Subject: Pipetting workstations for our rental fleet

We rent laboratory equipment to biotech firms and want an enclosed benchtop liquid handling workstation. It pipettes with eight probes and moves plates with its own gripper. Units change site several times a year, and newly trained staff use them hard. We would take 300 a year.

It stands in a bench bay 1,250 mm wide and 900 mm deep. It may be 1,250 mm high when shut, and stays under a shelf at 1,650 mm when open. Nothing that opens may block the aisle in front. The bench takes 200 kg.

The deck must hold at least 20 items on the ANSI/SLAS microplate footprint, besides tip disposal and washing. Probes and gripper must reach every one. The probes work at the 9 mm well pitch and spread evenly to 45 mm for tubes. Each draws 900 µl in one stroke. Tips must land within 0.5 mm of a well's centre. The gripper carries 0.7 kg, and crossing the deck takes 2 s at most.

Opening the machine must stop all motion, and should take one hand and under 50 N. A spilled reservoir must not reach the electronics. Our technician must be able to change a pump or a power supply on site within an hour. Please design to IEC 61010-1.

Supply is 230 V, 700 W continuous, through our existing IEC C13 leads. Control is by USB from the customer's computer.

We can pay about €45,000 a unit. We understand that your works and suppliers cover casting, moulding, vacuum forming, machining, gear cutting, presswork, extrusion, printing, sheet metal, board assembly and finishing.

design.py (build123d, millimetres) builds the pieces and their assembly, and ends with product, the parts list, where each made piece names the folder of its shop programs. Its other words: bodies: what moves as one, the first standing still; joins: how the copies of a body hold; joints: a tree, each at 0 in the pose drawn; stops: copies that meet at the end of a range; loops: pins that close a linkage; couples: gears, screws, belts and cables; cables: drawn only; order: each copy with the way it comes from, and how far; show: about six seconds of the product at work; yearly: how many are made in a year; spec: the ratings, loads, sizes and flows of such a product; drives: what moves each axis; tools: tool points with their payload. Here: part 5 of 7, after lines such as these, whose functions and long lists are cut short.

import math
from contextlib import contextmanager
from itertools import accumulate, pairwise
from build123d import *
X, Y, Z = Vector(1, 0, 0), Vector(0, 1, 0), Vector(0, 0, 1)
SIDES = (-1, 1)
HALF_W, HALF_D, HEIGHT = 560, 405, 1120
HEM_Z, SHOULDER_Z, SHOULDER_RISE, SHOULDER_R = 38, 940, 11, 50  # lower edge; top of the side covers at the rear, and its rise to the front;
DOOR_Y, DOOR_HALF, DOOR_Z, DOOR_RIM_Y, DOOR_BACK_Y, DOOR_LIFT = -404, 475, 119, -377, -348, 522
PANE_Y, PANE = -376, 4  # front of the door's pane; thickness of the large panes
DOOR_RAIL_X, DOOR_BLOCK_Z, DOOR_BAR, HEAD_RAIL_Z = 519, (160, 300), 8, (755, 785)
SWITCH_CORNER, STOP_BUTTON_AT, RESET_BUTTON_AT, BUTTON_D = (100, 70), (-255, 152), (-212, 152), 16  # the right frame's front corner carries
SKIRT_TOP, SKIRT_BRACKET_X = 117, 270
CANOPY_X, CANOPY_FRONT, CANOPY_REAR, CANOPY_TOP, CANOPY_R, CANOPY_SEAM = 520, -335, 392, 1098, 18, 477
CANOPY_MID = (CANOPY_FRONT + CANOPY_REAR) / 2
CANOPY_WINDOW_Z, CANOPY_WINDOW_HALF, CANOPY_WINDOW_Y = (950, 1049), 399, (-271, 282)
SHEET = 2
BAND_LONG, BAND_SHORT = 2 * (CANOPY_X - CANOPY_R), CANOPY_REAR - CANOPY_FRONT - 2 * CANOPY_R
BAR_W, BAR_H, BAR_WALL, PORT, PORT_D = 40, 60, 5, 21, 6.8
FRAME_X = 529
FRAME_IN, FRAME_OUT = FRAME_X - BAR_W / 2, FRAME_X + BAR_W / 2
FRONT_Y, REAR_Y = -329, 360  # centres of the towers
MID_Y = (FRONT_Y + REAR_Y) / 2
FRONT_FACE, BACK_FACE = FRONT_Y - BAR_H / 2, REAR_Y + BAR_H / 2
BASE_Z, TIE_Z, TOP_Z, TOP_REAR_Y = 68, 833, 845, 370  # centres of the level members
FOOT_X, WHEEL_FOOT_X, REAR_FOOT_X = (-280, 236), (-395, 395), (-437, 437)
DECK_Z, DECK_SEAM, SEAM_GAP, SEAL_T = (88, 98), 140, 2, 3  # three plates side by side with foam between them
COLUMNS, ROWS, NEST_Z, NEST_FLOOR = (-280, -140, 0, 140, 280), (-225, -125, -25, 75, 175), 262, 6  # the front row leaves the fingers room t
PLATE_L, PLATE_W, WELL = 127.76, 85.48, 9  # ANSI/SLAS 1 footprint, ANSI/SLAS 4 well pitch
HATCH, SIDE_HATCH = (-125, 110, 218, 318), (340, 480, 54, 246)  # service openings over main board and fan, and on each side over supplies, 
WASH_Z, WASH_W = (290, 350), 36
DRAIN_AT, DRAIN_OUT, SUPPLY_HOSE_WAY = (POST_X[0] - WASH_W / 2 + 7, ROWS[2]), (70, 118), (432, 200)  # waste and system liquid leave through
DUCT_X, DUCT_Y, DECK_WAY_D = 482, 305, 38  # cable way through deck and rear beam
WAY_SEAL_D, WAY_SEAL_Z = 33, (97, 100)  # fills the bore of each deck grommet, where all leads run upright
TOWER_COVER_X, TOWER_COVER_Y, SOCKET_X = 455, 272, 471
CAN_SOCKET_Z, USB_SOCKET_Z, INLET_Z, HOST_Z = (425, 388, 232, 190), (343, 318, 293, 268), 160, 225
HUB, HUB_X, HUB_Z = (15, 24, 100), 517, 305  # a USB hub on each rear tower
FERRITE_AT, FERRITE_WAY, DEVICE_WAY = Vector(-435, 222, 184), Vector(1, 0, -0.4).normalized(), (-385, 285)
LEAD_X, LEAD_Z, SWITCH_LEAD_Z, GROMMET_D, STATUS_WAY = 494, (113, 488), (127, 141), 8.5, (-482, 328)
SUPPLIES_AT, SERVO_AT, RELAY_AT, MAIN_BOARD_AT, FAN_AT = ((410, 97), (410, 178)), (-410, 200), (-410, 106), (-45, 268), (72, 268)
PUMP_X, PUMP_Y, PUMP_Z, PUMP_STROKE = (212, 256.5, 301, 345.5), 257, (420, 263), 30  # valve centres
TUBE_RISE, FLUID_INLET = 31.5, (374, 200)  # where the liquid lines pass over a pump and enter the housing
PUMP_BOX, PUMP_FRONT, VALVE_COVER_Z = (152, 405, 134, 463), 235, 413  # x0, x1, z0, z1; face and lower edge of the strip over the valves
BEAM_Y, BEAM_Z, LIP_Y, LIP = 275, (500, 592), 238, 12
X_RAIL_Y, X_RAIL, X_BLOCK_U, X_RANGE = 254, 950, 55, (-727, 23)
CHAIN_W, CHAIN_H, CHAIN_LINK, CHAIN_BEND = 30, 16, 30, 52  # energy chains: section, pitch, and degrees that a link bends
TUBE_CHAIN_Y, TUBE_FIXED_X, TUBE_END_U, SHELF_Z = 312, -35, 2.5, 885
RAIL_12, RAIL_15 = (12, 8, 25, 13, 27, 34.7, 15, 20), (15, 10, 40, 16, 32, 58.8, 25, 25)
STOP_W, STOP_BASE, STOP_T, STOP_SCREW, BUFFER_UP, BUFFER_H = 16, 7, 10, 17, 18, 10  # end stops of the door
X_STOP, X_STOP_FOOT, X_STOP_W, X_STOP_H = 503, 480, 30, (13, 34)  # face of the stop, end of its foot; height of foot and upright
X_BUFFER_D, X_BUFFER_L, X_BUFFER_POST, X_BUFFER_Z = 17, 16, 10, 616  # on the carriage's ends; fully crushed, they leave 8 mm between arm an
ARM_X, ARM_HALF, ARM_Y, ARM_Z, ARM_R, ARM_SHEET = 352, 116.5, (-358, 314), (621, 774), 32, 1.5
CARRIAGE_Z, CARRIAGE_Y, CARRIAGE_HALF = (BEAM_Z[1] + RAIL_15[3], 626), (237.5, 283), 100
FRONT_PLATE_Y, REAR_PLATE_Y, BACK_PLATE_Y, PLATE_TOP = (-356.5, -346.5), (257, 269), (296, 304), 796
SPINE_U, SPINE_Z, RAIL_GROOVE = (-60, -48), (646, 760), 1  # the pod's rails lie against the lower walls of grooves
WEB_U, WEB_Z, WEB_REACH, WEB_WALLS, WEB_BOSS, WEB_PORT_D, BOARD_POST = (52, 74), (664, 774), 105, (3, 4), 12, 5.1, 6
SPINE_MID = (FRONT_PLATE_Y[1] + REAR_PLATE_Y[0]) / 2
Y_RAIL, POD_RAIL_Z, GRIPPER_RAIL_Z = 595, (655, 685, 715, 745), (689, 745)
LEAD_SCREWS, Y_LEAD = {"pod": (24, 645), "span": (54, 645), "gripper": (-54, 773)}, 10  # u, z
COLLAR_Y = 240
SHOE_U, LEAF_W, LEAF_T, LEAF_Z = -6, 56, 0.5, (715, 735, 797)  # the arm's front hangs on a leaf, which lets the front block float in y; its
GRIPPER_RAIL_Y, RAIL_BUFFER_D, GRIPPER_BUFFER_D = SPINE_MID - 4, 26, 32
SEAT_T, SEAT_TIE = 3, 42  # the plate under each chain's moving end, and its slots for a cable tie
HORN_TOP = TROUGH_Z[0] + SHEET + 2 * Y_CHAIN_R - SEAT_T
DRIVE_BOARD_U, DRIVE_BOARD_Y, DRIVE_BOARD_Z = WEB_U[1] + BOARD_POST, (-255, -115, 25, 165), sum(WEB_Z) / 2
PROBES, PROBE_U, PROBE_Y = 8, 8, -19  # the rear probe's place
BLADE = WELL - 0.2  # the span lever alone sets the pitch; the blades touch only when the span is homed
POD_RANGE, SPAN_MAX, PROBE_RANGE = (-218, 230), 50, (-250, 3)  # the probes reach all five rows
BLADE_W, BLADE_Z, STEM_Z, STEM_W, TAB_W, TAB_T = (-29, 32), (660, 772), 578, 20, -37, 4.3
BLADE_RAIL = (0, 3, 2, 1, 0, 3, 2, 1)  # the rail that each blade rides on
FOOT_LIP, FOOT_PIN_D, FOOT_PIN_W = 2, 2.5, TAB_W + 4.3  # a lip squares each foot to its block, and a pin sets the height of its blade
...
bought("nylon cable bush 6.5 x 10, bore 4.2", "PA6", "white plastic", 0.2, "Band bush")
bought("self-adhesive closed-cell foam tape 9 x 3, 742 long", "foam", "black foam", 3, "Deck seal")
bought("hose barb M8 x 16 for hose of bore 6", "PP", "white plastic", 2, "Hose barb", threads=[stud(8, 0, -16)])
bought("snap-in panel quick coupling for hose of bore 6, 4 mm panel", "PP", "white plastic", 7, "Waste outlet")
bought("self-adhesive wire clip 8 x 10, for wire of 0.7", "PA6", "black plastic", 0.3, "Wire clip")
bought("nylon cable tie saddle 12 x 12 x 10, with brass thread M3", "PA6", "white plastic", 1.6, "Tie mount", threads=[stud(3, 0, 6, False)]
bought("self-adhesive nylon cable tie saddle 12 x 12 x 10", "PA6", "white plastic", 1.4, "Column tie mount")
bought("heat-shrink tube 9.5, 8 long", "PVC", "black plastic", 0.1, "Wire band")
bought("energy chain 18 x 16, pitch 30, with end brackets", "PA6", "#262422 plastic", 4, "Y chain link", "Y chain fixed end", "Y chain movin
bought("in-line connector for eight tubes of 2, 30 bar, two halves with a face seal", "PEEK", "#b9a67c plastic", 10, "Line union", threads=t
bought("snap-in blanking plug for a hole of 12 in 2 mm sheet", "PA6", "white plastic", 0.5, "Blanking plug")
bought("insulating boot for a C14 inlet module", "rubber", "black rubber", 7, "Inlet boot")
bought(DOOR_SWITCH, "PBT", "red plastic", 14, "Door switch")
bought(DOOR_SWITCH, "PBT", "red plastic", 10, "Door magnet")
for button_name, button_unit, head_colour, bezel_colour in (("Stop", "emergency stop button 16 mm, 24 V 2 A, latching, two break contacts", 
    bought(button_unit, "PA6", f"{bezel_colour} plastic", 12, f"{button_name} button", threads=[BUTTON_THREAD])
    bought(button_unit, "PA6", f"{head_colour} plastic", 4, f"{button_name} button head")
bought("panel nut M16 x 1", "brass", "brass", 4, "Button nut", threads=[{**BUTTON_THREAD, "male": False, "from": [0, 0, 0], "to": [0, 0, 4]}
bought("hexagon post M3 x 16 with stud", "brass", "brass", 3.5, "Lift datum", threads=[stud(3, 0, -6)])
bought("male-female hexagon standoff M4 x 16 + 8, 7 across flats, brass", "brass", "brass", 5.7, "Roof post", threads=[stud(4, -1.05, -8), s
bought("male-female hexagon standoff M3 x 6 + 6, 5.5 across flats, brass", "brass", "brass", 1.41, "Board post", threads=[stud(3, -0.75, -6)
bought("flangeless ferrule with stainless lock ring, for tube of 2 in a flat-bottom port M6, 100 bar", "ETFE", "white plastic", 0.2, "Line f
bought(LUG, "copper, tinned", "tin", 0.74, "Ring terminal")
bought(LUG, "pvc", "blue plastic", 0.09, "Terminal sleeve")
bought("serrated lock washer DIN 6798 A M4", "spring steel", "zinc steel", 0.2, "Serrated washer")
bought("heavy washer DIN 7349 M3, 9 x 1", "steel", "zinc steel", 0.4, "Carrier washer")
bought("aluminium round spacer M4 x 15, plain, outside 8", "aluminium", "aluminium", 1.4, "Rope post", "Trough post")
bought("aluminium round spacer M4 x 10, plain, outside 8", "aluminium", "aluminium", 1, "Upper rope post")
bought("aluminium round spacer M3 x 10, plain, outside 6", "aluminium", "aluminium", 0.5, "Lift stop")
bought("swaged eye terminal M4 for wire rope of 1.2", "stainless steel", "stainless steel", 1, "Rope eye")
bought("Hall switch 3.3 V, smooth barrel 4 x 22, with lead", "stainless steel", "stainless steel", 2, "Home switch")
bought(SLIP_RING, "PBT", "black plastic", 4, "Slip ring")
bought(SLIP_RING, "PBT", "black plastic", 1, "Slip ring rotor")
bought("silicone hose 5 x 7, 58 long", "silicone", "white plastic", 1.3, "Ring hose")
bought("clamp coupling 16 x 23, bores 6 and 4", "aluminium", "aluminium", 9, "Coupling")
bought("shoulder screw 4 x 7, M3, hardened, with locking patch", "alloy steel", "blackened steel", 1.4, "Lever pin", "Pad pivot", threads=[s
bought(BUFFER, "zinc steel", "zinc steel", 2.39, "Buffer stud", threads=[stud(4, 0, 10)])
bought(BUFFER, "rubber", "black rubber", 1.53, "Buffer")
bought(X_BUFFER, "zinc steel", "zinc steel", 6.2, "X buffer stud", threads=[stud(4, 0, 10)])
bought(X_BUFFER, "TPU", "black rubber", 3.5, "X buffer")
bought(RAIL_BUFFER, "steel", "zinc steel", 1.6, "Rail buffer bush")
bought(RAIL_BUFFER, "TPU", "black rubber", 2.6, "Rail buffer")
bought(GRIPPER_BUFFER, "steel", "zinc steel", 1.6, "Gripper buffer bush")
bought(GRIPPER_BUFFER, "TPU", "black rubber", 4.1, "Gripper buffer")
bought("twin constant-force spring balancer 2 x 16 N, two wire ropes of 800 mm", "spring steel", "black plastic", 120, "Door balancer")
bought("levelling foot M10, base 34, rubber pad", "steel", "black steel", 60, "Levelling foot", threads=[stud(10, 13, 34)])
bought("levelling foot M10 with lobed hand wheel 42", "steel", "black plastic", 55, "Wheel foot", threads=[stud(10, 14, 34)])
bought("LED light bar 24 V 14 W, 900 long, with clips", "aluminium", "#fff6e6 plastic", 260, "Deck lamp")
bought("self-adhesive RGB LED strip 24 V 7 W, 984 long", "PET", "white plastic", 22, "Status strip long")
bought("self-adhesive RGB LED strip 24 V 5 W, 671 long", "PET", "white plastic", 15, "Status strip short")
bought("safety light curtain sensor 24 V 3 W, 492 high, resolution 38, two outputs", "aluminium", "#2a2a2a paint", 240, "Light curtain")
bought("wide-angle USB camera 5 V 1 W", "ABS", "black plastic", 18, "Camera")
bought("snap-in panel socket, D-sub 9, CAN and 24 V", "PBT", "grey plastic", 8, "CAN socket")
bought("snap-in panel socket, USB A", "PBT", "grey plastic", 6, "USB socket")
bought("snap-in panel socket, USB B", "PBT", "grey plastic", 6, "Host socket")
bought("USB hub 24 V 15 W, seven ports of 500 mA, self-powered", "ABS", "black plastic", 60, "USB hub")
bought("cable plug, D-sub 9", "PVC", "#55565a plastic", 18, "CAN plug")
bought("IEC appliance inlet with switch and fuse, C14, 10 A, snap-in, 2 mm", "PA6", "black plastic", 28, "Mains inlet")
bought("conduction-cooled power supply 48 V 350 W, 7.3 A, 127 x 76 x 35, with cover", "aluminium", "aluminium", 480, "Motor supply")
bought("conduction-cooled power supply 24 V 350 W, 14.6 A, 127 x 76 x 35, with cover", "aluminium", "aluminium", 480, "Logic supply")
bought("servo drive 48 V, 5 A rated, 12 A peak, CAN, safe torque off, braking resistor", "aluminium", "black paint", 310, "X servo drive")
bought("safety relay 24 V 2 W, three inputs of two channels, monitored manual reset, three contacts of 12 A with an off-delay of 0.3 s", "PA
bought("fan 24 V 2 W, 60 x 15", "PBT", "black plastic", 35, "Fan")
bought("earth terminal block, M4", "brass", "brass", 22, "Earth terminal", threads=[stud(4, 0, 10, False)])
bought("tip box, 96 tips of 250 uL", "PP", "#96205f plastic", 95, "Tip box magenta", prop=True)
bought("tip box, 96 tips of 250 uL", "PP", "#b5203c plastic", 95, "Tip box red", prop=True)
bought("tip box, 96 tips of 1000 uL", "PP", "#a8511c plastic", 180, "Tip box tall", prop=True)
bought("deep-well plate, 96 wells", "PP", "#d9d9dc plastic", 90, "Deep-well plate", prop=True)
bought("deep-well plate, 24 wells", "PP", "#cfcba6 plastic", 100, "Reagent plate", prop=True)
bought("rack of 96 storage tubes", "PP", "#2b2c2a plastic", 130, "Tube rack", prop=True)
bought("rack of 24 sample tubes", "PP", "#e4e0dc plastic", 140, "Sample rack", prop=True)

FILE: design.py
for standard, names in {"BEARING 686": ("Screw bearing inner", "Screw bearing outer"), "BEARING 6803": ("Wrist bearing inner", "Wrist bearing outer"), "ISO2338 4x12": ("Dowel",), "ISO2338 2.5x8": ("Swivel pin", "Foot pin"), "STANDOFF M3x8": ("Standoff",), "INSERT M3x4": ("Insert",), "CLINCH M4": ("Clinch nut",),
                        "ISO4026 M2x3": ("Pinion screw",), "MAGNET 3x3": ("Home magnet",), "ISO4026 M2.5x3": ("Set screw",), "ISO10511 M3": ("Lock nut",)}.items():
    PIECES.update({name: {"bought": standard} for name in names})


# ================================================================ Where each copy goes, and in what order
PLACES, BODIES, JOINS, ORDER = {}, {"frame": []}, [], []
benches = [ORDER]


def copy(piece, body, *places):
    """Copies of a piece on a body; a place is a Location or a point. Gives their names."""
    known = PLACES.setdefault(piece, [])
    names = [f"{piece}-{len(known) + k + 1}" for k in range(len(places))]
    known += [p if isinstance(p, Location) else Pos(p) for p in places]
    BODIES.setdefault(body, []).extend(names)
    return names


def put(names, way=None, travel=0, **more):
    benches[-1].append({"put": names, **({"from": [round(v, 4) for v in way], "travel": travel} if way else {}), **more})
    return names


def fit(piece, body, way, travel, *places):
    return put(copy(piece, body, *places), way, travel)


def join(names, others, how):
    JOINS.extend([a, b, how] for a, b in zip(names, others * len(names) if len(others) == 1 else others))


def drive(screws, body="frame", *frames, only=lambda p: True, path=None, **more):
    """Puts these screws in, once in each frame: one step for each way that they face, or one by one along a path."""
    PIECES.setdefault(screws.name, {"bought": f"{screws.kind} M{screws.d:g}x{screws.length:g}"})
    if path:
        return [put(copy(screws.name, body, frame * stood(p, out)), path=[list(move) for move in path(p, out)]) for frame in frames or [Location()] for p, out in screws.seats]
    steps = {}
    for place in [frame * stood(p, out) for frame in frames or [Location()] for p, out in screws.seats if only(p)]:
        steps.setdefault(tuple(round(v, 4) for v in Plane(place).z_dir), []).append(place)
    return [name for way, places in steps.items() for name in put(copy(screws.name, body, *places), way, screws.length + screws.grip + 25, **more)]


@contextmanager
def group(name, way, travel, **more):
    """What is put inside is built aside first, and then comes in as one."""
    benches.append([])
    yield
    steps = benches.pop()
    benches[-1].append({"group": name, "steps": steps})
    put([f"@{name}"], way, travel, **more)


def guide_way(axis_name, body, place, blocks):
    """A rail with its blocks, given as (body, distance from the rail's middle)."""
    names = copy(f"{axis_name} rail", body, place) + [copy(f"{axis_name} block", rider, place * Pos(along, 0, 0))[0] for rider, along in blocks]
    return put(names, Plane(place).z_dir, 30)


def screw_x_rail(screws, blocks, *at):
    """The blocks, which stand at these x, are pushed aside for the screws under them."""
    covered = lambda p: any(abs(p.X - x) < RAIL_15[5] / 2 + 5 for x in at)
    drive(screws, only=lambda p: not covered(p))
    drive(screws, only=covered, aside={name: [-300, 0, 0] for name in blocks})


def motor(kind, body, rotor, place, pinion=None):
    """A motor and its shaft, whose flat is turned to that of the pinion."""
    way = Plane(place).z_dir
    return put(copy(f"{kind} motor", body, place) + copy(f"{kind} motor shaft", rotor, stood(place.position, way, Plane(pinion or place).x_dir)), -way, 35)


def end_stop(place):
    """A stop block of the door, its screw and its buffer. Gives the buffer's name."""
    fit("End stop", "frame", Plane(place).z_dir, 30, place)
    drive(DOOR_STOP_SCREWS, only=lambda p: (p - place.position).length < 2 * STOP_SCREW)
    seat = place * stood((0, 0, BUFFER_UP), X)
    return put(copy("Buffer stud", "frame", seat) + copy("Buffer", "frame", seat), path=[list(Plane(seat).z_dir * -11), list(Plane(place).z_dir * 30)])[1]


def earth_lug(screws, way):
    """A ring terminal on a serrated washer, which bites through the coat."""
    (p, out), = screws.seats
    fit("Serrated washer", "frame", out, 15, stood(p - out * screws.grip, out))
    put([copy(piece, "frame", stood(p - out * 0.8, out, way))[0] for piece in ("Ring terminal", "Terminal sleeve")], out, 15)
    drive(screws)


def tie_mounts(screws, only=lambda p: True):
    """Saddles for cable ties, behind a sheet."""
    for p, out in screws.seats:
        if only(p):
            fit("Tie mount", "frame", -out, 15, stood(p - out * screws.grip, -out))
    drive(screws, only=only)


def bearing(kind, outer, inner, place, way, travel=30):
    return put(copy(f"{kind} bearing outer", outer, place) + copy(f"{kind} bearing inner", inner, place), way, travel)


def half_turn(y):
    return Pos(0, y, 0) * Rot(0, 0, 180) * Pos(0, -y, 0)


# ---- Base and frame
fit("Bearer", "frame", None, 0, BEARER_AT, half_turn(MID_Y) * Pos(BEARER_AT))
fit("Levelling foot", "frame", -Z, 25, *[(x, y, 0) for row, y in ((FOOT_X, FRONT_Y), (REAR_FOOT_X, REAR_Y)) for x in row])
fit("Wheel foot", "frame", -Z, 25, *[(x, y, 0) for x in WHEEL_FOOT_X for y in (FRONT_Y, REAR_Y)])
fit("Cross member", "frame", Z, 50, CROSS_MEMBER_AT, (0, REAR_Y, BASE_Z))
drive(BEARER_BOLTS)
for s in SIDES:
    for end, y in (("Front", FRONT_Y), ("Rear", REAR_Y)):
        fit(f"{end} tower {HANDS[s]}", "frame", X * s, 50, (s * FRAME_X, y, HEM_Z))
drive(CROSS_BOLTS)
for s in SIDES:
    fit("Side tie", "frame", X * s, 50, *[Pos(s * FRAME_X, MID_Y, z) * Rot(0, 0, 90 - 90 * s) * Rot(turn, 0, 0) for z, turn in ((BASE_Z, 0), (TIE_Z, 180))])
drive(TIE_BOLTS)
fit("Cross member", "frame", Z, 70, (0, MID_Y, BASE_Z))
drive(MID_BOLTS)
with group("electronics", -Z, 60):
    tray = fit("Electronics tray", "frame", None, 0, TRAY_AT)
    join(fit("Standoff", "frame", -Z, 15, *[(p.X, p.Y, HEM_Z - SHEET) for p, _ in MAIN_BOARD_SCREWS.seats]), tray, "press")
    join(fit("Clinch nut", "frame", -Z, 15, *[stood(p, -Z) for p in TRAY_NUTS]), tray, "press")
    fit("Earth terminal", "frame", Z, 40, (*EARTH_AT, HEM_Z))
    drive(EARTH_SCREW)
drive(TRAY_SCREWS)
for k, seams in ((0, (0,)), (2, (3,)), (1, (1, 2))):
    with group(DECKS[k].lower(), Z, 100):
        deck = fit(DECKS[k], "frame", None, 0, DECK_AT)
        for x in (DECK_SEAMS[seam] for seam in seams):
            s = math.copysign(1, x)
            join(fit("Deck seal", "frame", X * s, 20, (x + s * (SEAL_T - SEAM_GAP) / 2 - SEAL_T / 2, 0, DECK_Z[0])), deck, "glue")
drive(DECK_SCREWS)
for piece, at in (("Motor supply", SUPPLIES_AT[1]), ("Logic supply", SUPPLIES_AT[0]), ("X servo drive", SERVO_AT), ("Safety relay", RELAY_AT), ("Fan", FAN_AT)):  # they go in and come out through the hatches
    fit(piece, "frame", Z, 70, (*at, HEM_Z))
for screws in (SUPPLY_SCREWS, SERVO_SCREWS, RELAY_SCREWS, FAN_SCREWS):
    drive(screws)
fit("Main board", "frame", Z, 60, (*MAIN_BOARD_AT, MAIN_BOARD_Z))
drive(MAIN_BOARD_SCREWS)
deck_grommets = fit("Deck grommet", "frame", Z, 20, *[stood((*way, DECK_Z[1]), -Z) for way in DECK_WAYS])
join(deck_grommets, ["Deck left-1", "Deck right-1", "Deck left-1"], "press")  # in the order of DECK_WAYS
for way_seal, way, deck_grommet in zip(WAY_SEALS, DECK_WAYS, deck_grommets):
    join(fit(way_seal, "frame", Z, 20, (*way, WAY_SEAL_Z[0])), [deck_grommet], "press")
earth_lug(DECK_EARTH_SCREW, -Y)
earth_lug(TOWER_EARTH_SCREW, -Z)
fit("USB hub", "frame", -Y, 30, *[stood((s * HUB_X, REAR_Y - BAR_H / 2, HUB_Z), -Y) for s in SIDES])
drive(HUB_SCREWS)
rear_beam = fit("Rear beam", "frame", -Y, 170, REAR_BEAM_AT)
drive(BEAM_BOLTS)
join(fit("Scale tape", "frame", -Y, 20, (0, LIP_Y, BEAM_Z[1] - LIP / 2)), rear_beam, "glue")
fit("Deck lamp", "frame", -Z, 30, LAMP_AT)
drive(LAMP_SCREWS)
fit("Hood bar", "frame", -Z, 30, PUMP_BOX_AT)
drive(HOOD_BAR_SCREWS)
PUMPS = [Pos(x, PUMP_Y, z) for z in PUMP_Z for x in PUMP_X]
with group("pump housing", -Y, 180):
    pump_housing = fit("Pump housing", "frame", None, 0, PUMP_BOX_AT)
    join(fit("Fluid inlet", "frame", X, 25, stood((PUMP_BOX[1], *FLUID_INLET), X)), pump_housing, "snap")
    join(fit("Clinch nut", "frame", Y, 15, *[stood(p, Y) for p in PUMP_NUTS]), pump_housing, "press")
drive(PUMP_BOX_SCREWS)
for s in SIDES:
    fit("Tower spacer", "frame", -Y, 30, *[stood(p + Y * SHEET, Y) for p, _ in TOWER_COVER_SCREWS.seats if p.X * s > 0])
    with group(f"tower cover {HANDS[s]}", -Y, 170):
        tower_cover = fit(f"Tower cover {HANDS[s]}", "frame", None, 0, tower_cover_at(s))
        sockets = fit("CAN socket", "frame", -Y, 25, *[stood((s * SOCKET_X, TOWER_COVER_Y, z), -Y) for z in can_levels(s)])
        join(sockets + fit("USB socket", "frame", -Y, 25, *[stood((s * SOCKET_X, TOWER_COVER_Y, z), -Y) for z in USB_SOCKET_Z]), tower_cover, "snap")
        fit("Tower grommet", "frame", -Y, 15, *[stood(p, Y) for p in lead_ways(s)])
        tie_mounts(TOWER_TIE_SCREWS, lambda p: p.X * s > 0)
        if s > 0:
            join(fit("Mains inlet", "frame", Y, 40, stood((DUCT_X, BACK_FACE - 1, INLET_Z), Y, -X)) + fit("Host socket", "frame", Y, 25, stood((DUCT_X, BACK_FACE - 1, HOST_Z), Y)), tower_cover, "snap")
            join(fit("Inlet boot", "frame", -Y, 30, stood((DUCT_X, BACK_FACE - 1, INLET_Z), Y, -X)), ["Mains inlet-1"], "press")
            fit("Serrated washer", "frame", X, 20, stood(COVER_EARTH_AT, X))
            fit("Earth terminal", "frame", X, 20, stood(COVER_EARTH_AT + X * 0.5, X))
            drive(COVER_EARTH_SCREW)
        else:
            join(fit("CAN plug", "frame", -Y, 20, *[stood((-SOCKET_X, TOWER_COVER_Y, z), -Y) for z in CAN_SOCKET_Z[1::2]]), sockets[1::2], "press")  # held by the friction of their contacts and shells
drive(TOWER_COVER_SCREWS)

# ---- Deck fittings
for piece, rows, spots in (("Stand long", 5, LONG_STANDS), ("Stand short", 2, SHORT_STANDS)):
    fit(piece, "frame", Z, 170, *[(x, y, DECK_Z[1]) for x, y in spots])
    drive(stand_screws(rows), "frame", *[Pos(x, y, DECK_Z[1]) for x, y in spots])
with group("waste station", Z, 200):
    bin_dock = fit("Bin dock", "frame", None, 0, BIN_AT)
    fit("Waste post", "frame", Z, 20, BIN_AT)
    drive(POST_SCREWS)
    fit("Wash station", "frame", -X, 20, BIN_AT)
    drive(WASH_SCREWS)
    fit("Hose barb", "frame", -Z, 25, stood((*DRAIN_AT, WASH_Z[0]), -Z))
drive(DOCK_SCREWS)
fit("Tip stripper", "frame", Z, 30, BIN_AT)
drive(COMB_SCREWS)
with group("tip bin", None, 0, path=[[35, 0, 0], [0, 0, 285]]):  # goes in and comes out this way, without tools
    bin_back = fit("Bin back", "frame", None, 0, BIN_AT)
    join(bin_back, fit("Bin wall", "frame", -Y, 100, BIN_AT), "weld")
join(bin_back, bin_dock, "rests")
nests = fit("Nest", "frame", Z, 30, *[(x, y, NEST_Z - NEST_FLOOR) for x, y in NESTS])
drive(NEST_SCREWS, "frame", *[Pos(x, y, NEST_Z - NEST_FLOOR) for x, y in NESTS])

# ---- Pumps. Both rows go in and come out at the front, over the nests; the lower one passes through the upper one's place
pump_units = [[copy(piece, f"plunger {i + 1}" if piece == "Syringe plunger" else "frame", place)[0] for piece in ("Pump drive", "Pump valve", "Syringe barrel", "Syringe plunger")] for i, place in enumerate(PUMPS)]
for row, name in ((1, "lower"), (0, "upper")):
    level, members = Pos(0, 0, PUMP_Z[row]), slice(row * len(PUMP_X), (row + 1) * len(PUMP_X))
    with group(f"{name} pumps", None, 0, path=[*[[0, 0, PUMP_Z[0] - PUMP_Z[1]]] * row, [0, -150, 0], [0, 0, 400]]):
        fit("Pump plate", "frame", None, 0, level * Pos(PUMP_PLATE_AT))
        for pump_unit in pump_units[members]:
            put(pump_unit, Y, 40)
        drive(PUMP_SCREWS, "frame", *PUMPS[members])
    drive(PUMP_PLATE_SCREWS, "frame", level)
fit("Pump hood", "frame", -Y, 60, PUMP_BOX_AT)
drive(HOOD_SCREWS)

# ---- X axis
ARM = Pos(ARM_X, 0, 0)
REAR_BLOCKS = [ARM_X + s * X_BLOCK_U for s in SIDES]
screw_x_rail(X_RAIL_SCREWS, guide_way("X", "frame", Pos(0, X_RAIL_Y, BEAM_Z[1]), [("arm", x) for x in REAR_BLOCKS])[1:], *REAR_BLOCKS)
fit("X stop", "frame", Z, 40, *[stood((s * X_STOP, *X_STOP_AT[1:]), Z, X * s) for s in SIDES])  # the buffers meet them 2 mm past each end of the range
drive(X_STOP_SCREWS)
with group("x carriage", Z, 50):
    x_carriage = fit("X carriage", "arm", None, 0, ARM * Pos(X_CARRIAGE_AT))
    join(fit("Dowel", "arm", Z, 15, *[ARM * Pos(Vector(p) - Z * 8) for p in ARM_DOWELS]), x_carriage, "press")
    fit("Forcer", "arm", -Z, 20, ARM * Pos(FORCER_AT))
    drive(FORCER_SCREWS, "arm", ARM)
    for s in SIDES:
        put([copy(piece, "arm", ARM * stood((s * CARRIAGE_HALF, X_RAIL_Y, X_BUFFER_Z), X * -s))[0] for piece in ("X buffer stud", "X buffer")], X * s, 20)
drive(X_BLOCK_SCREWS, "arm", ARM)
fit("Read head", "arm", -Y, 30, ARM * Pos(READ_HEAD_AT))
drive(READ_HEAD_SCREWS, "arm", ARM)
fit("Magnet track", "frame", Y, 120, TRACK_AT)
drive(TRACK_SCREWS)

# ---- Arm, with pod and gripper
BLADE_Y = [PROBE_Y - WELL * i for i in range(PROBES)]
BLADE_PLACES = [ARM * Pos(PROBE_U, y, 0) for y in BLADE_Y]
WRIST = ARM * Pos(WRIST_U, WRIST_Y, 0)
LEVER_WAY = Vector(0, WELL, PIN_STEP).normalized()

def build_blade(i):
    side, body, here, probe, rotor = blade_side(i), f"blade {i + 1}", BLADE_PLACES[i], f"probe {i + 1}", f"probe rotor {i + 1}"
    blade = fit(BLADES[i], body, None, 0, here * Pos(BLADE_AT))
    for z, way in ((STEM_Z, Z), (BLADE_Z[1], -Z)):
        join(fit("Rack bush", body, -way, 20, here * stood((0, 0, z), way, X * side)), blade, "press")
    join(fit("Wire clip", body, X, 15, here * stood((STEM_W, 0, sum(CLIP_Z) / 2), X)), blade, "glue")
    phase = ((RACK_TEETH_Z - BLADE_MOTOR_Z[i]) % TOOTH_PITCH - TOOTH_PITCH / 2) / (MODULE * PINION_TEETH / 2)  # a tooth points into a gap
    pinion = here * stood((side * PINION_W, -side * PINION_FACE / 2, BLADE_MOTOR_Z[i]), Y * side, (side * math.cos(phase), 0, -math.sin(phase)))
    motor("Probe", body, rotor, here * stood((side * PINION_W, -side * BLADE / 2, BLADE_MOTOR_Z[i]), Y * side), pinion)  # its gearing holds four times the probe's weight without power
    drive(probe_motor_screws(i), body, here)
    fit("Probe rack", probe, Z, 220, here * Pos(0, 0, RACK_Z[0]) * Rot(0, 0, 90 - 90 * side))
    fit("Probe pinion", rotor, Y * side, 15, pinion)
    fit("Pinion screw", rotor, Plane(pinion).x_dir, 25, pinion * stood((MOTORS["Probe"][3] / 2 - FLAT_DEEP + 3, 0, PINION_SCREW), X))
    fit("Rack cap", probe, Z, 20, here * Pos(0, 0, RACK_Z[1]))
    sleeve = fit("Probe sleeve", probe, -Z, 20, here * Pos(0, 0, SLEEVE_Z[0]))
    join(fit("Wire band", probe, -Z, 50, here * Pos(0, 0, BAND_AT[1])), sleeve, "press")
    for piece, z in (("Contact nipple", MANDREL_Z), ("Line ferrule", MANDREL_Z - PORT_DEEP), ("Tip mandrel", MANDREL_Z)):
        fit(piece, probe, -Z, 25, here * Pos(0, 0, z))


def build_span_lever():
    fit("Span lever", "span lever", X, 15, BLADE_PLACES[-1] * stood((BLADE_W[1] + (PIN_L - LEVER_T) / 2, 0, LEVER_Z), X, LEVER_WAY))
    put([copy("Lever pin", f"blade {i + 1}", here * stood((BLADE_W[1], 0, PIN_Z[i]), X))[0] for i, here in enumerate(BLADE_PLACES)], X, 20)


def build_hand():
    fit("Hand", "hand", None, 0, WRIST * Pos(HAND_AT))
    pinion = WRIST * stood((0, 0, JAW_Z[1] - 3), -Z)
    shaft = motor("Grip", "hand", "grip rotor", WRIST * stood((0, 0, HAND_Z[1] - 2), -Z), pinion)[1:]
    drive(GRIP_MOTOR_SCREWS, "hand", WRIST)
    join(fit("Grip pinion", "grip rotor", -Z, 20, pinion), shaft, "glue")
    put([copy("Jaw", f"jaw {HANDS[s]}", WRIST * Pos(HAND_AT) * Rot(0, 0, 90 - 90 * s))[0] for s in SIDES], -Z, 25)
    fit("Hand floor", "hand", -Z, 15, WRIST * Pos(HAND_AT))
    drive(HAND_FLOOR_SCREWS, "hand", WRIST)
    wrist_shaft = fit("Wrist shaft", "hand", Z, 50, WRIST * Pos(WRIST_SHAFT_AT))
    join(fit("Home magnet", "hand", Z, 40, WRIST * Pos(*MAGNET_AT, HAND_Z[1])), wrist_shaft, "glue")
    drive(HAND_SCREWS, "hand", WRIST)
    for s in SIDES:
        jaw = f"jaw {HANDS[s]}"
        fit(f"Finger {HANDS[s]}", jaw, X * s, 20, WRIST * Pos(finger_at(s)))
        drive(FINGER_SCREWS, jaw, WRIST, only=lambda p: p.X * s > 0)
        pivot, pad = WRIST * Pos(s * PAD_HOLDER_AT[0], *PAD_HOLDER_AT[1:]), f"pad {HANDS[s]}"
        join(fit("Swivel pin", jaw, -Z, 15, pivot * Pos(0, SWIVEL_PIN, -3)), [f"Finger {HANDS[s]}-1"], "press")
        holder = fit("Pad holder", pad, -Z, 15, pivot)
        fit("Pad pivot", jaw, -Z, 20, pivot * stood((0, 0, 0), -Z))
        join(fit("Finger pad", pad, X * -s, 15, *[pivot * stood((-s * 3.5, p * (PAD_L / 2 - 1 - PAD_W / 2), -PIN_L / 2), X * -s) for p in SIDES]), holder, "glue")


def build_column():
    housing = fit("Wrist housing", "column", None, 0, WRIST * Pos(COLUMN_AT))
    join(fit("Dowel", "column", Z, 15, *[WRIST * Pos(Vector(p) - Z * 8) for p in WRIST_DOWELS]), housing, "press")
    join(fit("Home switch", "column", Z, 40, WRIST * Pos(*HOME_AT, COLUMN_Z[0])), housing, "glue")
    lower, upper = (WRIST * Pos(0, 0, COLUMN_Z[0] + z) for z in WRIST_BEARINGS)
    rings = [bearing("Wrist", "column", "hand", lower, Z)]
    with group("hand", -Z, 60):  # pressed in while a sleeve can still back the lower inner ring
        build_hand()
    fit("Wrist spacer", "column", Z, 30, lower * Pos(0, 0, 5))
    rings.append(bearing("Wrist", "column", "hand", upper, Z))  # pressed on both rings at once, with housing and hand both supported
    join([ring[0] for ring in rings], housing, "press")
    join([ring[1] for ring in rings], ["Wrist shaft-1"], "press")
    fit("Wrist gear", "hand", Z, 30, WRIST * Pos(WRIST_GEAR_AT))
    fit("Set screw", "hand", -X, 20, WRIST * stood((-11.35, 0, SET_SCREW_Z), -X))
    with group("wrist drive", Z, 30):
        fit("Wrist lid", "column", None, 0, WRIST * Pos(WRIST_LID_AT))
        pinion = WRIST * Pos(0, WRIST_MOTOR_V, GEAR_Z[1]) * Rot(180, 0, 180 / WRIST_PINION_TEETH)
        shaft = motor("Wrist", "column", "wrist rotor", WRIST * stood((0, WRIST_MOTOR_V, WRIST_TOP + 4), -Z), pinion)[1:]
        drive(WRIST_MOTOR_SCREWS, "column", WRIST)
        join(fit("Wrist pinion", "wrist rotor", -Z, 15, pinion), shaft, "glue")
    drive(WRIST_LID_SCREWS, "column", WRIST)
    hose = fit("Ring hose", "hand", Z, 20, WRIST * Pos(0, 0, HOSE_Z))
    fit("Column shell", "column", X, 60, WRIST * Pos(COLUMN_AT))
    with group("mast", Z, 90):
        cap = fit("Column cap", "column", None, 0, WRIST * Pos(COLUMN_CAP_AT))
        stator, rotor = put([copy(piece, body, WRIST * Pos(0, 0, RING_Z))[0] for piece, body in (("Slip ring", "column"), ("Slip ring rotor", "hand"))], Z, 30)
        join([stator], cap, "glue")
        join(["Grip motor-1", rotor], hose, "press")
        fit("Lift datum", "column", Z, 20, WRIST * Pos(*LIFT_DATUM, COLUMN_Z[1]))
        fit("Mast", "column", Z, 20, WRIST * Pos(MAST_AT))
        drive(MAST_SCREWS, "column", WRIST)
        guide_way("Z", "column", WRIST * stood((MAST_A, MAST_V[1], Z_RAIL_TOP - Z_RAIL / 2), Y, Z), [("saddle", z - Z_RAIL_TOP + Z_RAIL / 2) for z in Z_BLOCK_Z])
        drive(Z_RAIL_SCREWS, "column", WRIST)
        (head, _), = Z_STOP_SCREW.seats  # meets the saddle before the lead screw can leave its nut
        fit("Lift stop", "column", Y, 20, WRIST * stood(head - Y * 10, Y))
        drive(Z_STOP_SCREW, "column", WRIST)
        fit("Lock nut", "column", -Y, 20, WRIST * stood(head - Y * Z_STOP_SCREW.grip, -Y))
        shaft = motor("Lift", "column", "lift rotor", WRIST * Pos(*Z_SCREW, CAP_Z))[1:]
        drive(Z_MOTOR_SCREWS, "column", WRIST)
        unit = put(copy("Z lead screw", "lift rotor", WRIST * Pos(*Z_SCREW, COLUMN_Z[1] + 1)) + copy("Z lead nut", "saddle", WRIST * stood((*Z_SCREW, Z_SHELF[1]), Z, Y)), Z, 20)
        join(unit[:1], shaft, "clamp")
    drive(COLUMN_SCREWS, "column", WRIST)
    join(fit("Column tie mount", "column", -Y, 15, WRIST * stood((9, -COLUMN_V, 620), -Y)), ["Column shell-1"], "glue")
    fit("Column cover", "column", -X, 20, WRIST * Pos(COLUMN_AT))
    drive(COLUMN_COVER_SCREWS, "column", WRIST)


with group("arm", Z, 100):
    spine = fit("Spine", "arm", None, 0, ARM * Pos(SPINE_AT))
    for y, way in ((FRONT_PLATE_Y[1] + 8, -Y), (REAR_PLATE_Y[0] - 8, Y)):
        join(fit("Dowel", "arm", way, 15, *[ARM * stood((u, y, z), way) for u, z in SPINE_DOWELS]), spine, "press")
    for level, z in enumerate(POD_RAIL_Z):
        guide_way("Y", "arm", ARM * stood((SPINE_U[1], SPINE_MID, z), X, Y), [(f"blade {i + 1}", y - SPINE_MID) for i, y in enumerate(BLADE_Y) if BLADE_RAIL[i] == level])
    for z in GRIPPER_RAIL_Z:
        guide_way("Y", "arm", ARM * stood((SPINE_U[0], GRIPPER_RAIL_Y, z), -X, Y), [("saddle", WRIST_Y + Y_BLOCK_V - GRIPPER_RAIL_Y)])
    drive(POD_RAIL_SCREWS, "arm", ARM)
    drive(GRIPPER_RAIL_SCREWS, "arm", ARM)
    for ring, screws in (("Rail buffer", POD_BUFFER_SCREWS), ("Gripper buffer", GRIPPER_BUFFER_SCREWS)):  # the blocks meet them just past each end of the range, before a rack or the mast meets the frame
        for p, out in screws.seats:
            put([copy(piece, "arm", ARM * stood(p - out * 6, out))[0] for piece in (f"{ring} bush", ring)], out, 20)
        drive(screws, "arm", ARM)
    for i, here in enumerate(BLADE_PLACES):
        level = here * Pos(0, 0, POD_RAIL_Z[BLADE_RAIL[i]])
        fit("Blade foot", f"blade {i + 1}", X, 25, level * Pos(BLADE_FOOT_AT) * Rot(90 + 90 * blade_side(i), 0, 0))
        drive(FOOT_SCREWS, f"blade {i + 1}", level)
    with group("pod", X, 100):
        build_blade(0)
        for i in range(1, PROBES):
            with group(f"blade {i + 1}", -Y, 75):
                build_blade(i)
        build_span_lever()
        with group("level sensing", -Y, 70):
            sense_holder = fit("Sense holder", "blade 8", None, 0, BLADE_PLACES[-1] * Pos(SENSE_HOLDER_AT))
            join(fit("Insert", "blade 8", Plane(SENSE_PLACE).z_dir, 8, *[BLADE_PLACES[-1] * SENSE_PLACE * Pos(p.X, p.Y) for p, _ in SENSE_BOARD_SCREWS.seats]), sense_holder, "press")  # set in with heat
            fit("Sense board", "blade 8", Plane(SENSE_PLACE).z_dir, 12, BLADE_PLACES[-1] * SENSE_PLACE)
            drive(SENSE_BOARD_SCREWS, "blade 8", BLADE_PLACES[-1] * SENSE_PLACE)
        drive(SENSE_HOLDER_SCREWS, "blade 8", BLADE_PLACES[-1])
    for i, here in enumerate(BLADE_PLACES):
        level, way = POD_RAIL_Z[BLADE_RAIL[i]], Y * blade_side(i)
        join(fit("Foot pin", f"blade {i + 1}", way, 20, here * stood(Vector(FOOT_PIN_W, 0, level) - way * 4, way)), [f"Blade foot-{i + 1}"], "press")
        drive(blade_screws(blade_side(i), level), f"blade {i + 1}", here)
    fit("Gripper saddle", "saddle", -X, 30, WRIST * Pos(SADDLE_AT))
    drive(SADDLE_SCREWS, "saddle", WRIST)
    with group("column", -X, 70):
        build_column()
    drive(Z_BLOCK_SCREWS, "saddle", WRIST)
    drive(Z_NUT_SCREWS, "saddle", WRIST)
    fit("Nut arm", "saddle", Y, 20, WRIST * Pos(NUT_ARM_AT))
    drive(NUT_ARM_SCREWS, "saddle", WRIST)
    NUTS = {"pod": ("blade 1", BLADE_PLACES[0], POD_NUT, Y, Z, POD_NUT_SCREWS), "span": ("blade 8", BLADE_PLACES[-1], SPAN_NUT, Y, Z, SPAN_NUT_SCREWS), "gripper": ("saddle", WRIST, GRIPPER_NUT, Y, X, GRIPPER_NUT_SCREWS)}
    lead_screws, collars = [], []
    for name, (u, z) in LEAD_SCREWS.items():
        body, frame, point, way, across, screws = NUTS[name]
        with group(f"{name} lead screw", way, 650):  # its bearings are pressed on at the bench
            screw = put(copy("Y lead screw", f"{name} rotor", ARM * stood((u, COLLAR_Y, z), Y)) + copy("Y lead nut", body, frame * stood(point, way, across)))[:1]
            floating, first = (bearing("Screw", "arm", f"{name} rotor", ARM * stood((u, y, z), Y), end, reach) for y, end, reach in ((FRONT_PLATE_Y[1] - 5, -Y, 25), (COLLAR_Y, Y, 45)))
            collar = fit("Screw collar", "arm", Y, 45, ARM * stood((u, COLLAR_Y, z), Y))
            second = bearing("Screw", "arm", f"{name} rotor", ARM * stood((u, REAR_PLATE_Y[1] - 5, z), Y), Y)
            join(floating[1:] + first + second, screw + (collar + screw) * 2, "press")
        drive(screws, body, frame)
        lead_screws, collars = lead_screws + screw, collars + collar
    join(collars, fit("Rear plate", "arm", Y, 55, ARM * Pos(REAR_PLATE_AT)), "glue")  # slides on, with retaining compound
    drive(REAR_PLATE_SCREWS, "arm", ARM)
    with group("front plate", -Y, 30):
        fit("Front plate", "arm", None, 0, ARM * Pos(FRONT_PLATE_AT))
        fit("Float leaf", "arm", Y, 20, ARM * Pos(SHOE_AT))
        drive(LEAF_SCREWS, "arm", ARM)
    fit("Board web", "arm", X, 60, ARM * Pos(BOARD_WEB_AT))
    for screws in (FRONT_PLATE_SCREWS, WEB_REAR_SCREWS, WEB_FRONT_SCREWS):
        drive(screws, "arm", ARM)
    fit("Board post", "arm", X, 40, *[ARM * stood((WEB_U[1], p.Y, p.Z), X) for p, _ in DRIVE_BOARD_SCREWS.seats])
    couplings = put([copy("Coupling", f"{name} rotor", ARM * stood((u, REAR_PLATE_Y[1], z), Y))[0] for name, (u, z) in LEAD_SCREWS.items()], Y, 20)
    join(couplings, lead_screws, "clamp")
    fit("Plate spacer", "arm", Y, 20, *[ARM * stood((p.X, REAR_PLATE_Y[1], p.Z), Y) for p, _ in BACK_PLATE_SCREWS.seats])
    with group("y motors", Y, 30):
        fit("Back plate", "arm", None, 0, ARM * Pos(BACK_PLATE_AT))
        join(couplings, [motor("Y", "arm", f"{name} rotor", ARM * stood((u, BACK_PLATE_Y[1], z), -Y))[1] for name, (u, z) in LEAD_SCREWS.items()], "clamp")
        drive(Y_MOTOR_SCREWS, "arm", ARM)
    drive(BACK_PLATE_SCREWS, "arm", ARM)
    fit("Drive board", "arm", X, 40, *[ARM * stood((DRIVE_BOARD_U, y, DRIVE_BOARD_Z), X, Y) for y in DRIVE_BOARD_Y])
    drive(DRIVE_BOARD_SCREWS, "arm", ARM)
    for piece, at, way, screws in (("Chain bracket", CHAIN_BRACKET_AT, Y, CHAIN_BRACKET_SCREWS), ("Tube guide", TUBE_GUIDE_AT, Z, TUBE_GUIDE_SCREWS)):
        fit(piece, "arm", way, 30, ARM * Pos(at))
        drive(screws, "arm", ARM)
    with group("harness trough", None, 0, path=[[0, 0, 6], [0, -600, 0]]):
        fit("Harness trough", "arm", None, 0, ARM * Pos(TROUGH_AT))
        fit("Y chain fixed end", "arm", Z, 30, POD_CHAIN.frame, GRIPPER_CHAIN.frame)
        drive(Y_CHAIN_SCREWS, "arm", ARM)
        fit("Lock nut", "arm", -Z, 15, *[ARM * stood(p - Z * Y_CHAIN_SCREWS.grip, -Z) for p, _ in Y_CHAIN_SCREWS.seats])
        fit("Line union", "arm", Z, 30, ARM * Pos(UNION_AT))
        drive(UNION_SCREWS, "arm", ARM)
    (head, _), = TROUGH_POST_SCREW.seats
    fit("Trough post", "arm", -X, 50, ARM * Pos(head - Z * TROUGH_POST_SCREW.grip))
    drive(TROUGH_SCREWS, "arm", ARM)
    drive(TROUGH_POST_SCREW, "arm", ARM)
    for chain, s in ((POD_CHAIN, 1), (GRIPPER_CHAIN, -1)):
        pin = Pos(chain.frame.position.X, chain.end, 0)
        fit("Chain seat", chain.to, Z, 20, pin * stood((0, 0, HORN_TOP + SEAT_T / 2), Z * s, X * s))
        drive(SEAT_SCREWS, chain.to, pin * Rot(0, 0, 90 - 90 * s))
        fit("Y chain moving end", chain.to, Z, 30, chain.pins[-1])
        drive(Y_CHAIN_END_SCREWS, chain.to, pin)
    fit("Front shoe", "arm", Z, 40, ARM * Pos(SHOE_AT))
    drive(SHOE_SCREWS, "arm", ARM)
for screws in ARM_SCREWS:
    drive(screws, "arm", ARM)
with group("front beam", Z, 100):
    fit("Front beam", "frame", None, 0, (0, FRONT_Y, TOP_Z))
    screw_x_rail(FRONT_RAIL_SCREWS, guide_way("X", "frame", stood((0, FRONT_Y, FRONT_RAIL_Z), -Z), [("arm", ARM_X + SHOE_U)])[1:], ARM_X + SHOE_U)
drive(FRONT_BEAM_BOLTS)
drive(SHOE_BLOCK_SCREWS, "arm", ARM, path=lambda p, out: (out * 230, -Y * 120))
fit("Chain fixed end", "frame", Z, 30, CABLE_CHAIN.frame)
drive(CHAIN_SCREWS)
fit("Chain moving end", "arm", Z, 30, CABLE_CHAIN.pins[-1])
drive(CHAIN_END_SCREWS, "arm", ARM)
fit("Chain moving end", "arm", Z, 30, TUBE_CHAIN.pins[-1] * Rot(180, 0, 0))
drive(TUBE_END_SCREWS, "arm", ARM)
with group("top beam", Z, 100):
    fit("Top beam", "frame", None, 0, (0, TOP_REAR_Y, TOP_Z))
    fit("Rear shelf", "frame", -Y, 30, SHELF_AT)
    drive(SHELF_SCREWS)
    fit("Shelf grommet", "frame", -Z, 15, (*STATUS_WAY, SHELF_Z))
    tie_mounts(SHELF_TIE_SCREWS)
    fit("Cable duct", "frame", -Z, 40, CABLE_DUCT_AT)
    drive(DUCT_SCREWS)
    fit("Chain fixed end", "frame", -Z, 30, TUBE_CHAIN.frame)
    drive(TUBE_CHAIN_SCREWS)
drive(TOP_BEAM_BOLTS)
for chain in CHAINS:  # each link's side plates are sprung over its neighbour's pins
    for body, pin in zip(chain.bodies, chain.pins):
        put(copy("Chain link" if chain.on == "frame" else "Y chain link", body, pin), in_place="opened")
for s in SIDES:
    fit(f"Arm cover {HANDS[s]}", "arm", X * s, 30, ARM * Pos(arm_cover_at(s)))
drive(ARM_COVER_SCREWS, "arm", ARM)
fit("Arm nose", "arm", -Y, 30, ARM * Pos(NOSE_AT))
drive(NOSE_SCREWS, "arm", ARM)

# ---- Sensors on the front towers
for s in SIDES:
    fit("Light curtain", "frame", X * -s, 30, stood((s * FRAME_IN, CURTAIN_Y, sum(CURTAIN_Z) / 2), X * -s, Z * -s))
    mount = stood((s * FRAME_X, FRONT_Y + BAR_H / 2, CAMERA_Z), Y, X * s)
    with group(f"camera {HANDS[s]}", Y, 40):
        join(fit("Camera mount", "frame", None, 0, mount), fit("Camera", "frame", Plane(mount * CAMERA_PLACE).z_dir, 20, mount * CAMERA_PLACE), "glue")

drive(CURTAIN_SCREWS)
fit("Door switch", "frame", -X, 30, stood(DOOR_SWITCH_AT, -X))
drive(DOOR_SWITCH_SCREWS)
drive(CAMERA_SCREWS, path=lambda p, out: (out * 40, X * math.copysign(60, p.X)))
for piece, (column, row) in {"Tip box magenta": (1, 1), "Tip box red": (1, 2), "Tip box tall": (0, 3), "Deep-well plate": (2, 0), "Reagent plate": (3, 0), "Tube rack": (4, 0), "Sample rack": (4, 1)}.items():
    spot = (COLUMNS[column], ROWS[row])
    join(fit(piece, "frame", Z, 20, (*spot, NEST_Z)), [nests[NESTS.index(spot)]], "rests")

fit("Ferrite", "frame", FERRITE_WAY, 40, stood(FERRITE_AT, FERRITE_WAY))  # slid over the device cable

# ---- Canopy. Its panes, the lenses, and the panes of sides and door are held by double-sided acrylic foam tape, listed as glue
EAVES = [(True, Pos(EAVE_END_AT), Y), (True, half_turn(CANOPY_MID) * Pos(EAVE_END_AT), -Y), (False, Pos(EAVE_SIDE_AT), X), (False, half_turn(CANOPY_MID) * Pos(EAVE_SIDE_AT), -X)]
for turn, way in ((Location(), Y), (half_turn(CANOPY_MID), -Y)):
    with group(f"canopy end {'front' if way == Y else 'rear'}", Z, 60):
        join(fit("Canopy end", "frame", None, 0, turn * Pos(CANOPY_END_AT)), fit("Canopy end pane", "frame", way, 30, turn * stood((0, CANOPY_FRONT + SHEET, sum(CANOPY_WINDOW_Z) / 2), Y)), "glue")
drive(CANOPY_END_SCREWS)
for s in SIDES:
    with group(f"canopy side {HANDS[s]}", Z, 60):
        join(fit(f"Canopy side {HANDS[s]}", "frame", None, 0, canopy_side_at(s)), fit("Canopy side pane", "frame", X * -s, 30, stood((s * (CANOPY_X - SHEET), sum(CANOPY_WINDOW_Y) / 2, sum(CANOPY_WINDOW_Z) / 2), X * -s)), "glue")
drive(CANOPY_SIDE_SCREWS)
for end, place, way in EAVES:
    fit(f"Roof member {'long' if end else 'short'}", "frame", Z, 50, place)
drive(ROOF_END_SCREWS)
drive(ROOF_SIDE_SCREWS)
fit("Roof post", "frame", Z, 20, *ROOF_POSTS)
bands = []
for end, place, way in EAVES:
    size = "long" if end else "short"
    bands += fit(f"Status band {size}", "frame", Z, 40, place)
    bushes = [place * Pos(EAVE_END_AT if end else EAVE_SIDE_AT).inverse() * stood(p, -Y if end else -X) for p in strip_ways(end)]
    join(fit("Band bush", "frame", way, 25, *bushes), bands[-1:], "press")
    join(fit(f"Status strip {size}", "frame", way, 20, place) + fit(f"Status lens {size}", "frame", way, 20, place), bands[-1:], "glue")
drive(BAND_END_SCREWS, path=lambda p, out: (out * 60, Y * math.copysign(70, -p.Y), Z * 200))
drive(BAND_SIDE_SCREWS, path=lambda p, out: (out * 60, X * math.copysign(70, -p.X), Z * 200))
status_corners = fit("Status corner", "frame", Z, 40, *[Pos(a * BAND_LONG / 2, CANOPY_MID + b * BAND_SHORT / 2, CANOPY_TOP) * Rot(0, 0, 90 * k) for k, (a, b) in enumerate(((1, 1), (-1, 1), (-1, -1), (1, -1)))])
join(status_corners, [bands[0], bands[0], bands[1], bands[1]], "glue")
fit("Roof purlin", "frame", Z, 30, PURLIN_AT)
drive(PURLIN_SCREWS)

# ---- Skirt, door and covers
fit("Skirt bracket", "frame", -Y, 30, *[(s * SKIRT_BRACKET_X, *SKIRT_BRACKET_AT[1:]) for s in SIDES])
drive(SKIRT_BRACKET_SCREWS)
fit("Skirt", "frame", -Y, 50, SKIRT_AT)
drive(SKIRT_SCREWS)
door_buffers = [end_stop(stood((s * DOOR_STOP_X, FRONT_FACE, z), -Y, Z * p)) for s in SIDES for p, z in DOOR_STOP_Z.items()]
for s in SIDES:
    guide_way("Door", "frame", stood((s * DOOR_RAIL_X, FRONT_FACE, DOOR_RAIL_Z), -Y, Z), [("door", z - DOOR_RAIL_Z) for z in DOOR_BLOCK_Z])
drive(DOOR_RAIL_SCREWS)
fit("Door balancer", "frame", -Y, 30, *[stood(p + Y * 11, -Y) for p, _ in REEL_SCREWS.seats])
drive(REEL_SCREWS)
fit("Door guide", "frame", -Y, 30, *[(s * DOOR_GUIDE_AT[0], *DOOR_GUIDE_AT[1:]) for s in SIDES])
drive(DOOR_GUIDE_SCREWS)
with group("door", -Y, 70):
    join(fit("Door skin", "door", None, 0, DOOR_AT), fit("Door pane", "door", Y, 40, stood(DOOR_PANE_AT, Y)), "glue")
    with group("door frame", Y, 50):
        fit("Door bar", "door", None, 0, DOOR_BAR_AT)
        for s in SIDES:
            carrier = fit(f"Door carrier {HANDS[s]}", "door", -Y, 20, door_carrier_at(s))
            join(fit("Door brake pad", "door", Y, 20, (s * (DOOR_RAIL_X + 11.5), PANE_Y + PANE, sum(DOOR_BLOCK_Z) / 2)), carrier, "glue")
        drive(DOOR_BAR_SCREWS, "door")
        fit("Door head rail", "door", -Y, 20, HEAD_RAIL_AT)
        drive(HEAD_RAIL_SCREWS, "door")
        for post, screws in (("Rope post", ANCHOR_SCREWS), ("Upper rope post", UPPER_ANCHOR_SCREWS)):
            fit(post, "door", Y, 20, *[stood(p - Y * screws.grip, Y) for p, _ in screws.seats])
            fit("Rope eye", "door", Y, 20, *[stood(p - Y, Y, Z) for p, _ in screws.seats])
            drive(screws, "door")
        fit("Door magnet", "door", Y, 20, stood(DOOR_MAGNET_AT, Y))
        drive(DOOR_MAGNET_SCREWS, "door")
    fit("Handle insert", "door", -Y, 30, HANDLE_AT)
    drive(SKIN_SCREWS, "door")
    drive(HANDLE_SCREWS, "door")
fit("Carrier washer", "door", -Y, 15, *[stood(p, Y) for p, _ in DOOR_BLOCK_SCREWS.seats])
drive(DOOR_BLOCK_SCREWS, "door")
rear_pane = fit("Rear pane", "frame", Y, 30, REAR_PANE_AT)
drive(REAR_PANE_SCREWS)
join(fit("Waste outlet", "frame", Y, 35, stood((DRAIN_OUT[0], BACK_FACE + PANE, DRAIN_OUT[1]), Y)), rear_pane, "snap")
for s in SIDES:
    with group(f"side panel {HANDS[s]}", X * s, 40):
        side_frame = fit(f"Side frame {HANDS[s]}", "frame", None, 0, side_frame_at(s))
        join(side_frame, fit("Side pane", "frame", X, 20, stood((-FRAME_OUT, *SIDE_PANE_AT[1:]), X)) if s < 0 else fit("Side pane right", "frame", -X, 20, SIDE_PANE_AT), "glue")
        for name, at in (("Stop", STOP_BUTTON_AT), ("Reset", RESET_BUTTON_AT)) * (s > 0):
            put([copy(piece, "frame", stood((SIDE_FRAME_X, *at), X))[0] for piece in (f"{name} button", f"{name} button head")], X, 40)
            fit("Button nut", "frame", -X, 40, stood((FRAME_OUT, *at), -X))
drive(SIDE_FRAME_SCREWS)
for s in SIDES:
    with group(f"side cover {HANDS[s]}", X * s, 100):
        side_cover = fit(f"Side cover {HANDS[s]}", "frame", None, 0, (s * HALF_W, 0, HEM_Z))
        join(fit("Cover boss", "frame", X * -s, 20, *[stood((s * FRAME_OUT, p.Y, p.Z), X * s) for p, _ in COVER_SCREWS.seats[:4]]), side_cover, "glue")
drive(COVER_SCREWS, path=lambda p, out: (out * 105, Y * math.copysign(200 if min(p.Y, p.Z) > BEAM_Y else 150, -p.Y), *([Z * 400, out * 280] if p.Z < BEAM_Z[0] else []), Z * 650))  # through the open roof
for s in SIDES:
    plug = put(copy("Blanking plug", "frame", stood((s * TOWER_COVER_X, REAR_Y, COVER_SCREWS.seats[0][0].Z), X * -s)), path=[[-s * 20, 0, 0], [0, -200, 0], [0, 0, 400], [-s * 290, 0, 0], [0, 0, 650]])
    join(plug, [f"Tower cover {HANDS[s]}-1"], "snap")
for piece in ("gasket", "lid"):  # the hatches are shut when every lead is on its terminal
    put(copy(f"Hatch {piece}", "frame", hatch_at(HATCH)), path=[[0, 0, 310], [0, -120, 0], [-150, 0, 0], [0, 0, 750]])
    for s, hatch, forward in zip((1, -1), HATCHES[1:], (25, 47)):  # the right one passes between bin and pumps
        put(copy(f"Side hatch {piece}", "frame", hatch_at(hatch)), path=[[0, 0, 20], [s * 25, -forward, 0], [0, 0, 290], [-s * 310, forward - 47, 0], [0, 0, 750]])
drive(HATCH_SCREWS, path=lambda p, out: (out * 20, (0, -6 - max(p.Y - 214, 0), 0), out * 290, (math.copysign(125, p.X) - p.X, -20, 0), out * 750))
for x in COLUMNS:  # the rear nests stand over some of these screws, and so come after them
    place, way_out = Pos(x, ROWS[-1], NEST_Z - NEST_FLOOR), [[0, 0, 150], [-125 - x, 0, 0], [0, 0, 750]]
    put(copy("Nest", "frame", place), path=way_out)
    drive(NEST_SCREWS, "frame", place, path=lambda p, out: way_out)
fit("Roof pane", "frame", Z, 20, ROOF_PANE_AT)
drive(ROOF_PANE_SCREWS)


# ================================================================ Joints and drives
JOINTS, COUPLES, DRIVES = [], [], []


def joint(name, kind, on, moves, at, axis, span=None, **more):
    point = at.position if isinstance(at, Location) else at
    JOINTS.append({"name": name, "type": kind, "on": on, "moves": moves, "at": [round(v, 4) for v in point], "axis": list(axis), **({"range": list(span)} if span else {}), **more})


def couple(follows, leads, ratio, between, **more):
    COUPLES.append({"follows": follows, "drive": leads, "ratio": ratio, "between": between, **more})


def driven(name, by, rated, peak, speed, **more):
    DRIVES.append({"joint": name, "by": by, "rated": rated, "peak": peak, "speed": speed, **more})


def motor_parts(kind, k=1):
    return [f"{kind} motor-{k}", f"{kind} motor shaft-{k}"]


# The controller knows the deck, and keeps probes and fingers off the labware. Buffers end the travel of arm, pod and gripper
# The gripper's front buffer keeps the open fingers off the door at every angle of the wrist
joint("x", "slide", "frame", "arm", (ARM_X, X_RAIL_Y, CARRIAGE_Z[0]), X, X_RANGE)
driven("x", ["Magnet track-1", "Forcer-1"], 100, 240, 600)
blade_guide = [ARM * Pos(SPINE_U[1] + RAIL_12[3], y, POD_RAIL_Z[level]) for y, level in zip(BLADE_Y, BLADE_RAIL)]
joint("pod y", "slide", "arm", "blade 1", blade_guide[0], Y, POD_RANGE)
joint("span", "slide", "blade 1", "blade 8", blade_guide[-1], -Y, (0, (PROBES - 1) * (SPAN_MAX - WELL)), after={"pod y": 102})
joint("gripper y", "slide", "arm", "saddle", WRIST * Pos(SADDLE_A[1], Y_BLOCK_V, GRIPPER_RAIL_Z[0]), Y, GRIPPER_Y_RANGE)
# The span is the difference of the two screws that carry blades 1 and 8, so the span motor turns with pod y too; its couple shows the span's share alone
# The whole span needs the pod far enough back; further forward, blade 8 meets its buffer first
for k, ((name, (u, z)), leads, sign) in enumerate(zip(LEAD_SCREWS.items(), ("pod y", "span", "gripper y"), (-1, 1, -1)), 1):
    joint(f"{name} screw", "hinge", "arm", f"{name} rotor", ARM * Pos(u, COLLAR_Y, z), Y)
    couple(f"{name} screw", leads, sign * 360 / Y_LEAD, [f"Y lead screw-{k}", f"Y lead nut-{k}"], unit=True)
    driven(leads, motor_parts("Y", k), 36, 54, 100 if name == "span" else 500 if name == "pod" else 400, **({"with": "pod y"} if name == "span" else {}))
for i, here in enumerate(BLADE_PLACES):
    k, side = i + 1, blade_side(i)
    if 0 < i < PROBES - 1:
        joint(f"blade {k} y", "slide", "blade 1", f"blade {k}", blade_guide[i], Y)
    joint(f"probe {k} z", "slide", f"blade {k}", f"probe {k}", here * Pos(0, 0, BLADE_MOTOR_Z[i]), Z, PROBE_RANGE)
    joint(f"probe {k} pinion", "hinge", f"blade {k}", f"probe rotor {k}", here * Pos(side * PINION_W, 0, BLADE_MOTOR_Z[i]), Y * side)
    couple(f"probe {k} pinion", f"probe {k} z", 360 / (PINION_TEETH * TOOTH_PITCH), [f"Probe pinion-{k}", f"Probe rack-{k}"])
    driven(f"probe {k} z", motor_parts("Probe", k), 27, 42, 300)
    joint(f"syringe {k}", "slide", "frame", f"plunger {k}", PUMPS[i] * Pos(0, SYRINGE_Y, -45), -Z, (0, PUMP_STROKE))
    driven(f"syringe {k}", [f"Pump drive-{k}", f"Syringe plunger-{k}"], 70, 100, 30)
pin_middles = [(here * Pos(BLADE_W[1] + PIN_L / 2, 0, z)).position for here, z in zip(BLADE_PLACES, PIN_Z)]
joint("span lever", "hinge", f"blade {PROBES}", "span lever", pin_middles[-1], X)
LOOPS = [{"between": ["span lever", f"blade {i + 1}"], "type": "slot", "at": list(p), "axis": list(X), "along": list(LEVER_WAY)} for i, p in enumerate(pin_middles[:-1])]
for chain in CHAINS:
    across = [round(v) for v in Plane(chain.frame).y_dir]
    for on, body, pin, bend in zip([chain.on, *chain.bodies], chain.bodies, chain.pins, chain.bends(0)):
        joint(body, "hinge", on, body, pin, across, (-bend - (on != chain.on), CHAIN_BEND - bend), limp=True)
    LOOPS.append({"between": [chain.bodies[-1], chain.to], "at": list(chain.pins[-1].position), "axis": across})
joint("gripper z", "slide", "saddle", "column", WRIST * Pos(MAST_A, MAST_V[1], Z_BLOCK_Z[0]), Z, GRIPPER_Z_RANGE)
joint("lift screw", "hinge", "column", "lift rotor", WRIST * Pos(*Z_SCREW, CAP_Z), Z)
couple("lift screw", "gripper z", 360 / Z_LEAD, ["Z lead screw-1", "Z lead nut-1"], unit=True)
driven("gripper z", motor_parts("Lift"), 52, 100, 200, brake=True)
joint("wrist", "hinge", "column", "hand", WRIST * Pos(0, 0, COLUMN_Z[0] + 8), Z, (-180, 180))
joint("wrist pinion", "hinge", "column", "wrist rotor", WRIST * Pos(0, WRIST_MOTOR_V, WRIST_TOP + 8), Z)
couple("wrist pinion", "wrist", -WRIST_TEETH / WRIST_PINION_TEETH, ["Wrist pinion-1", "Wrist gear-1"])
driven("wrist", motor_parts("Wrist"), 0.65, 1.0, 180)
joint("grip", "slide", "hand", "jaw right", WRIST * Pos(0, JAW_MID, sum(JAW_Z) / 2), X, (0, JAW_TRAVEL))
joint("grip pinion", "hinge", "hand", "grip rotor", WRIST * Pos(0, 0, HAND_Z[1]), Z)
joint("left jaw", "slide", "hand", "jaw left", WRIST * Pos(0, -JAW_MID, sum(JAW_Z) / 2), X)
couple("grip pinion", "grip", -360 / (GRIP_TEETH * TOOTH_PITCH), ["Grip pinion-1", "Jaw-2"])
couple("left jaw", "grip pinion", GRIP_TEETH * TOOTH_PITCH / 360, ["Jaw-1", "Grip pinion-1"])
driven("grip", motor_parts("Grip"), 67, 90, 18)
STOPS = [{"joint": "door", "at": at, "between": ["Door carrier left-1", buffer]} for at, buffer in zip((0, DOOR_LIFT), door_buffers)]
for k, s in enumerate(SIDES, 1):
    joint(f"{HANDS[s]} pad", "hinge", f"jaw {HANDS[s]}", f"pad {HANDS[s]}", WRIST * Pos(s * PAD_HOLDER_AT[0], -FINGER_REACH, sum(PAD_Z) / 2), Z, (-SWIVEL, SWIVEL), holds_by="load")
    STOPS += [{"joint": f"{HANDS[s]} pad", "at": p * SWIVEL, "between": [f"Pad holder-{k}", f"Swivel pin-{k}"]} for p in SIDES]
joint("door", "slide", "frame", "door", (DOOR_RAIL_X, FRONT_FACE - RAIL_12[1], DOOR_BLOCK_Z[0]), Z, (0, DOOR_LIFT), holds_by=["Door brake pad-1", "Front tower left-1"])
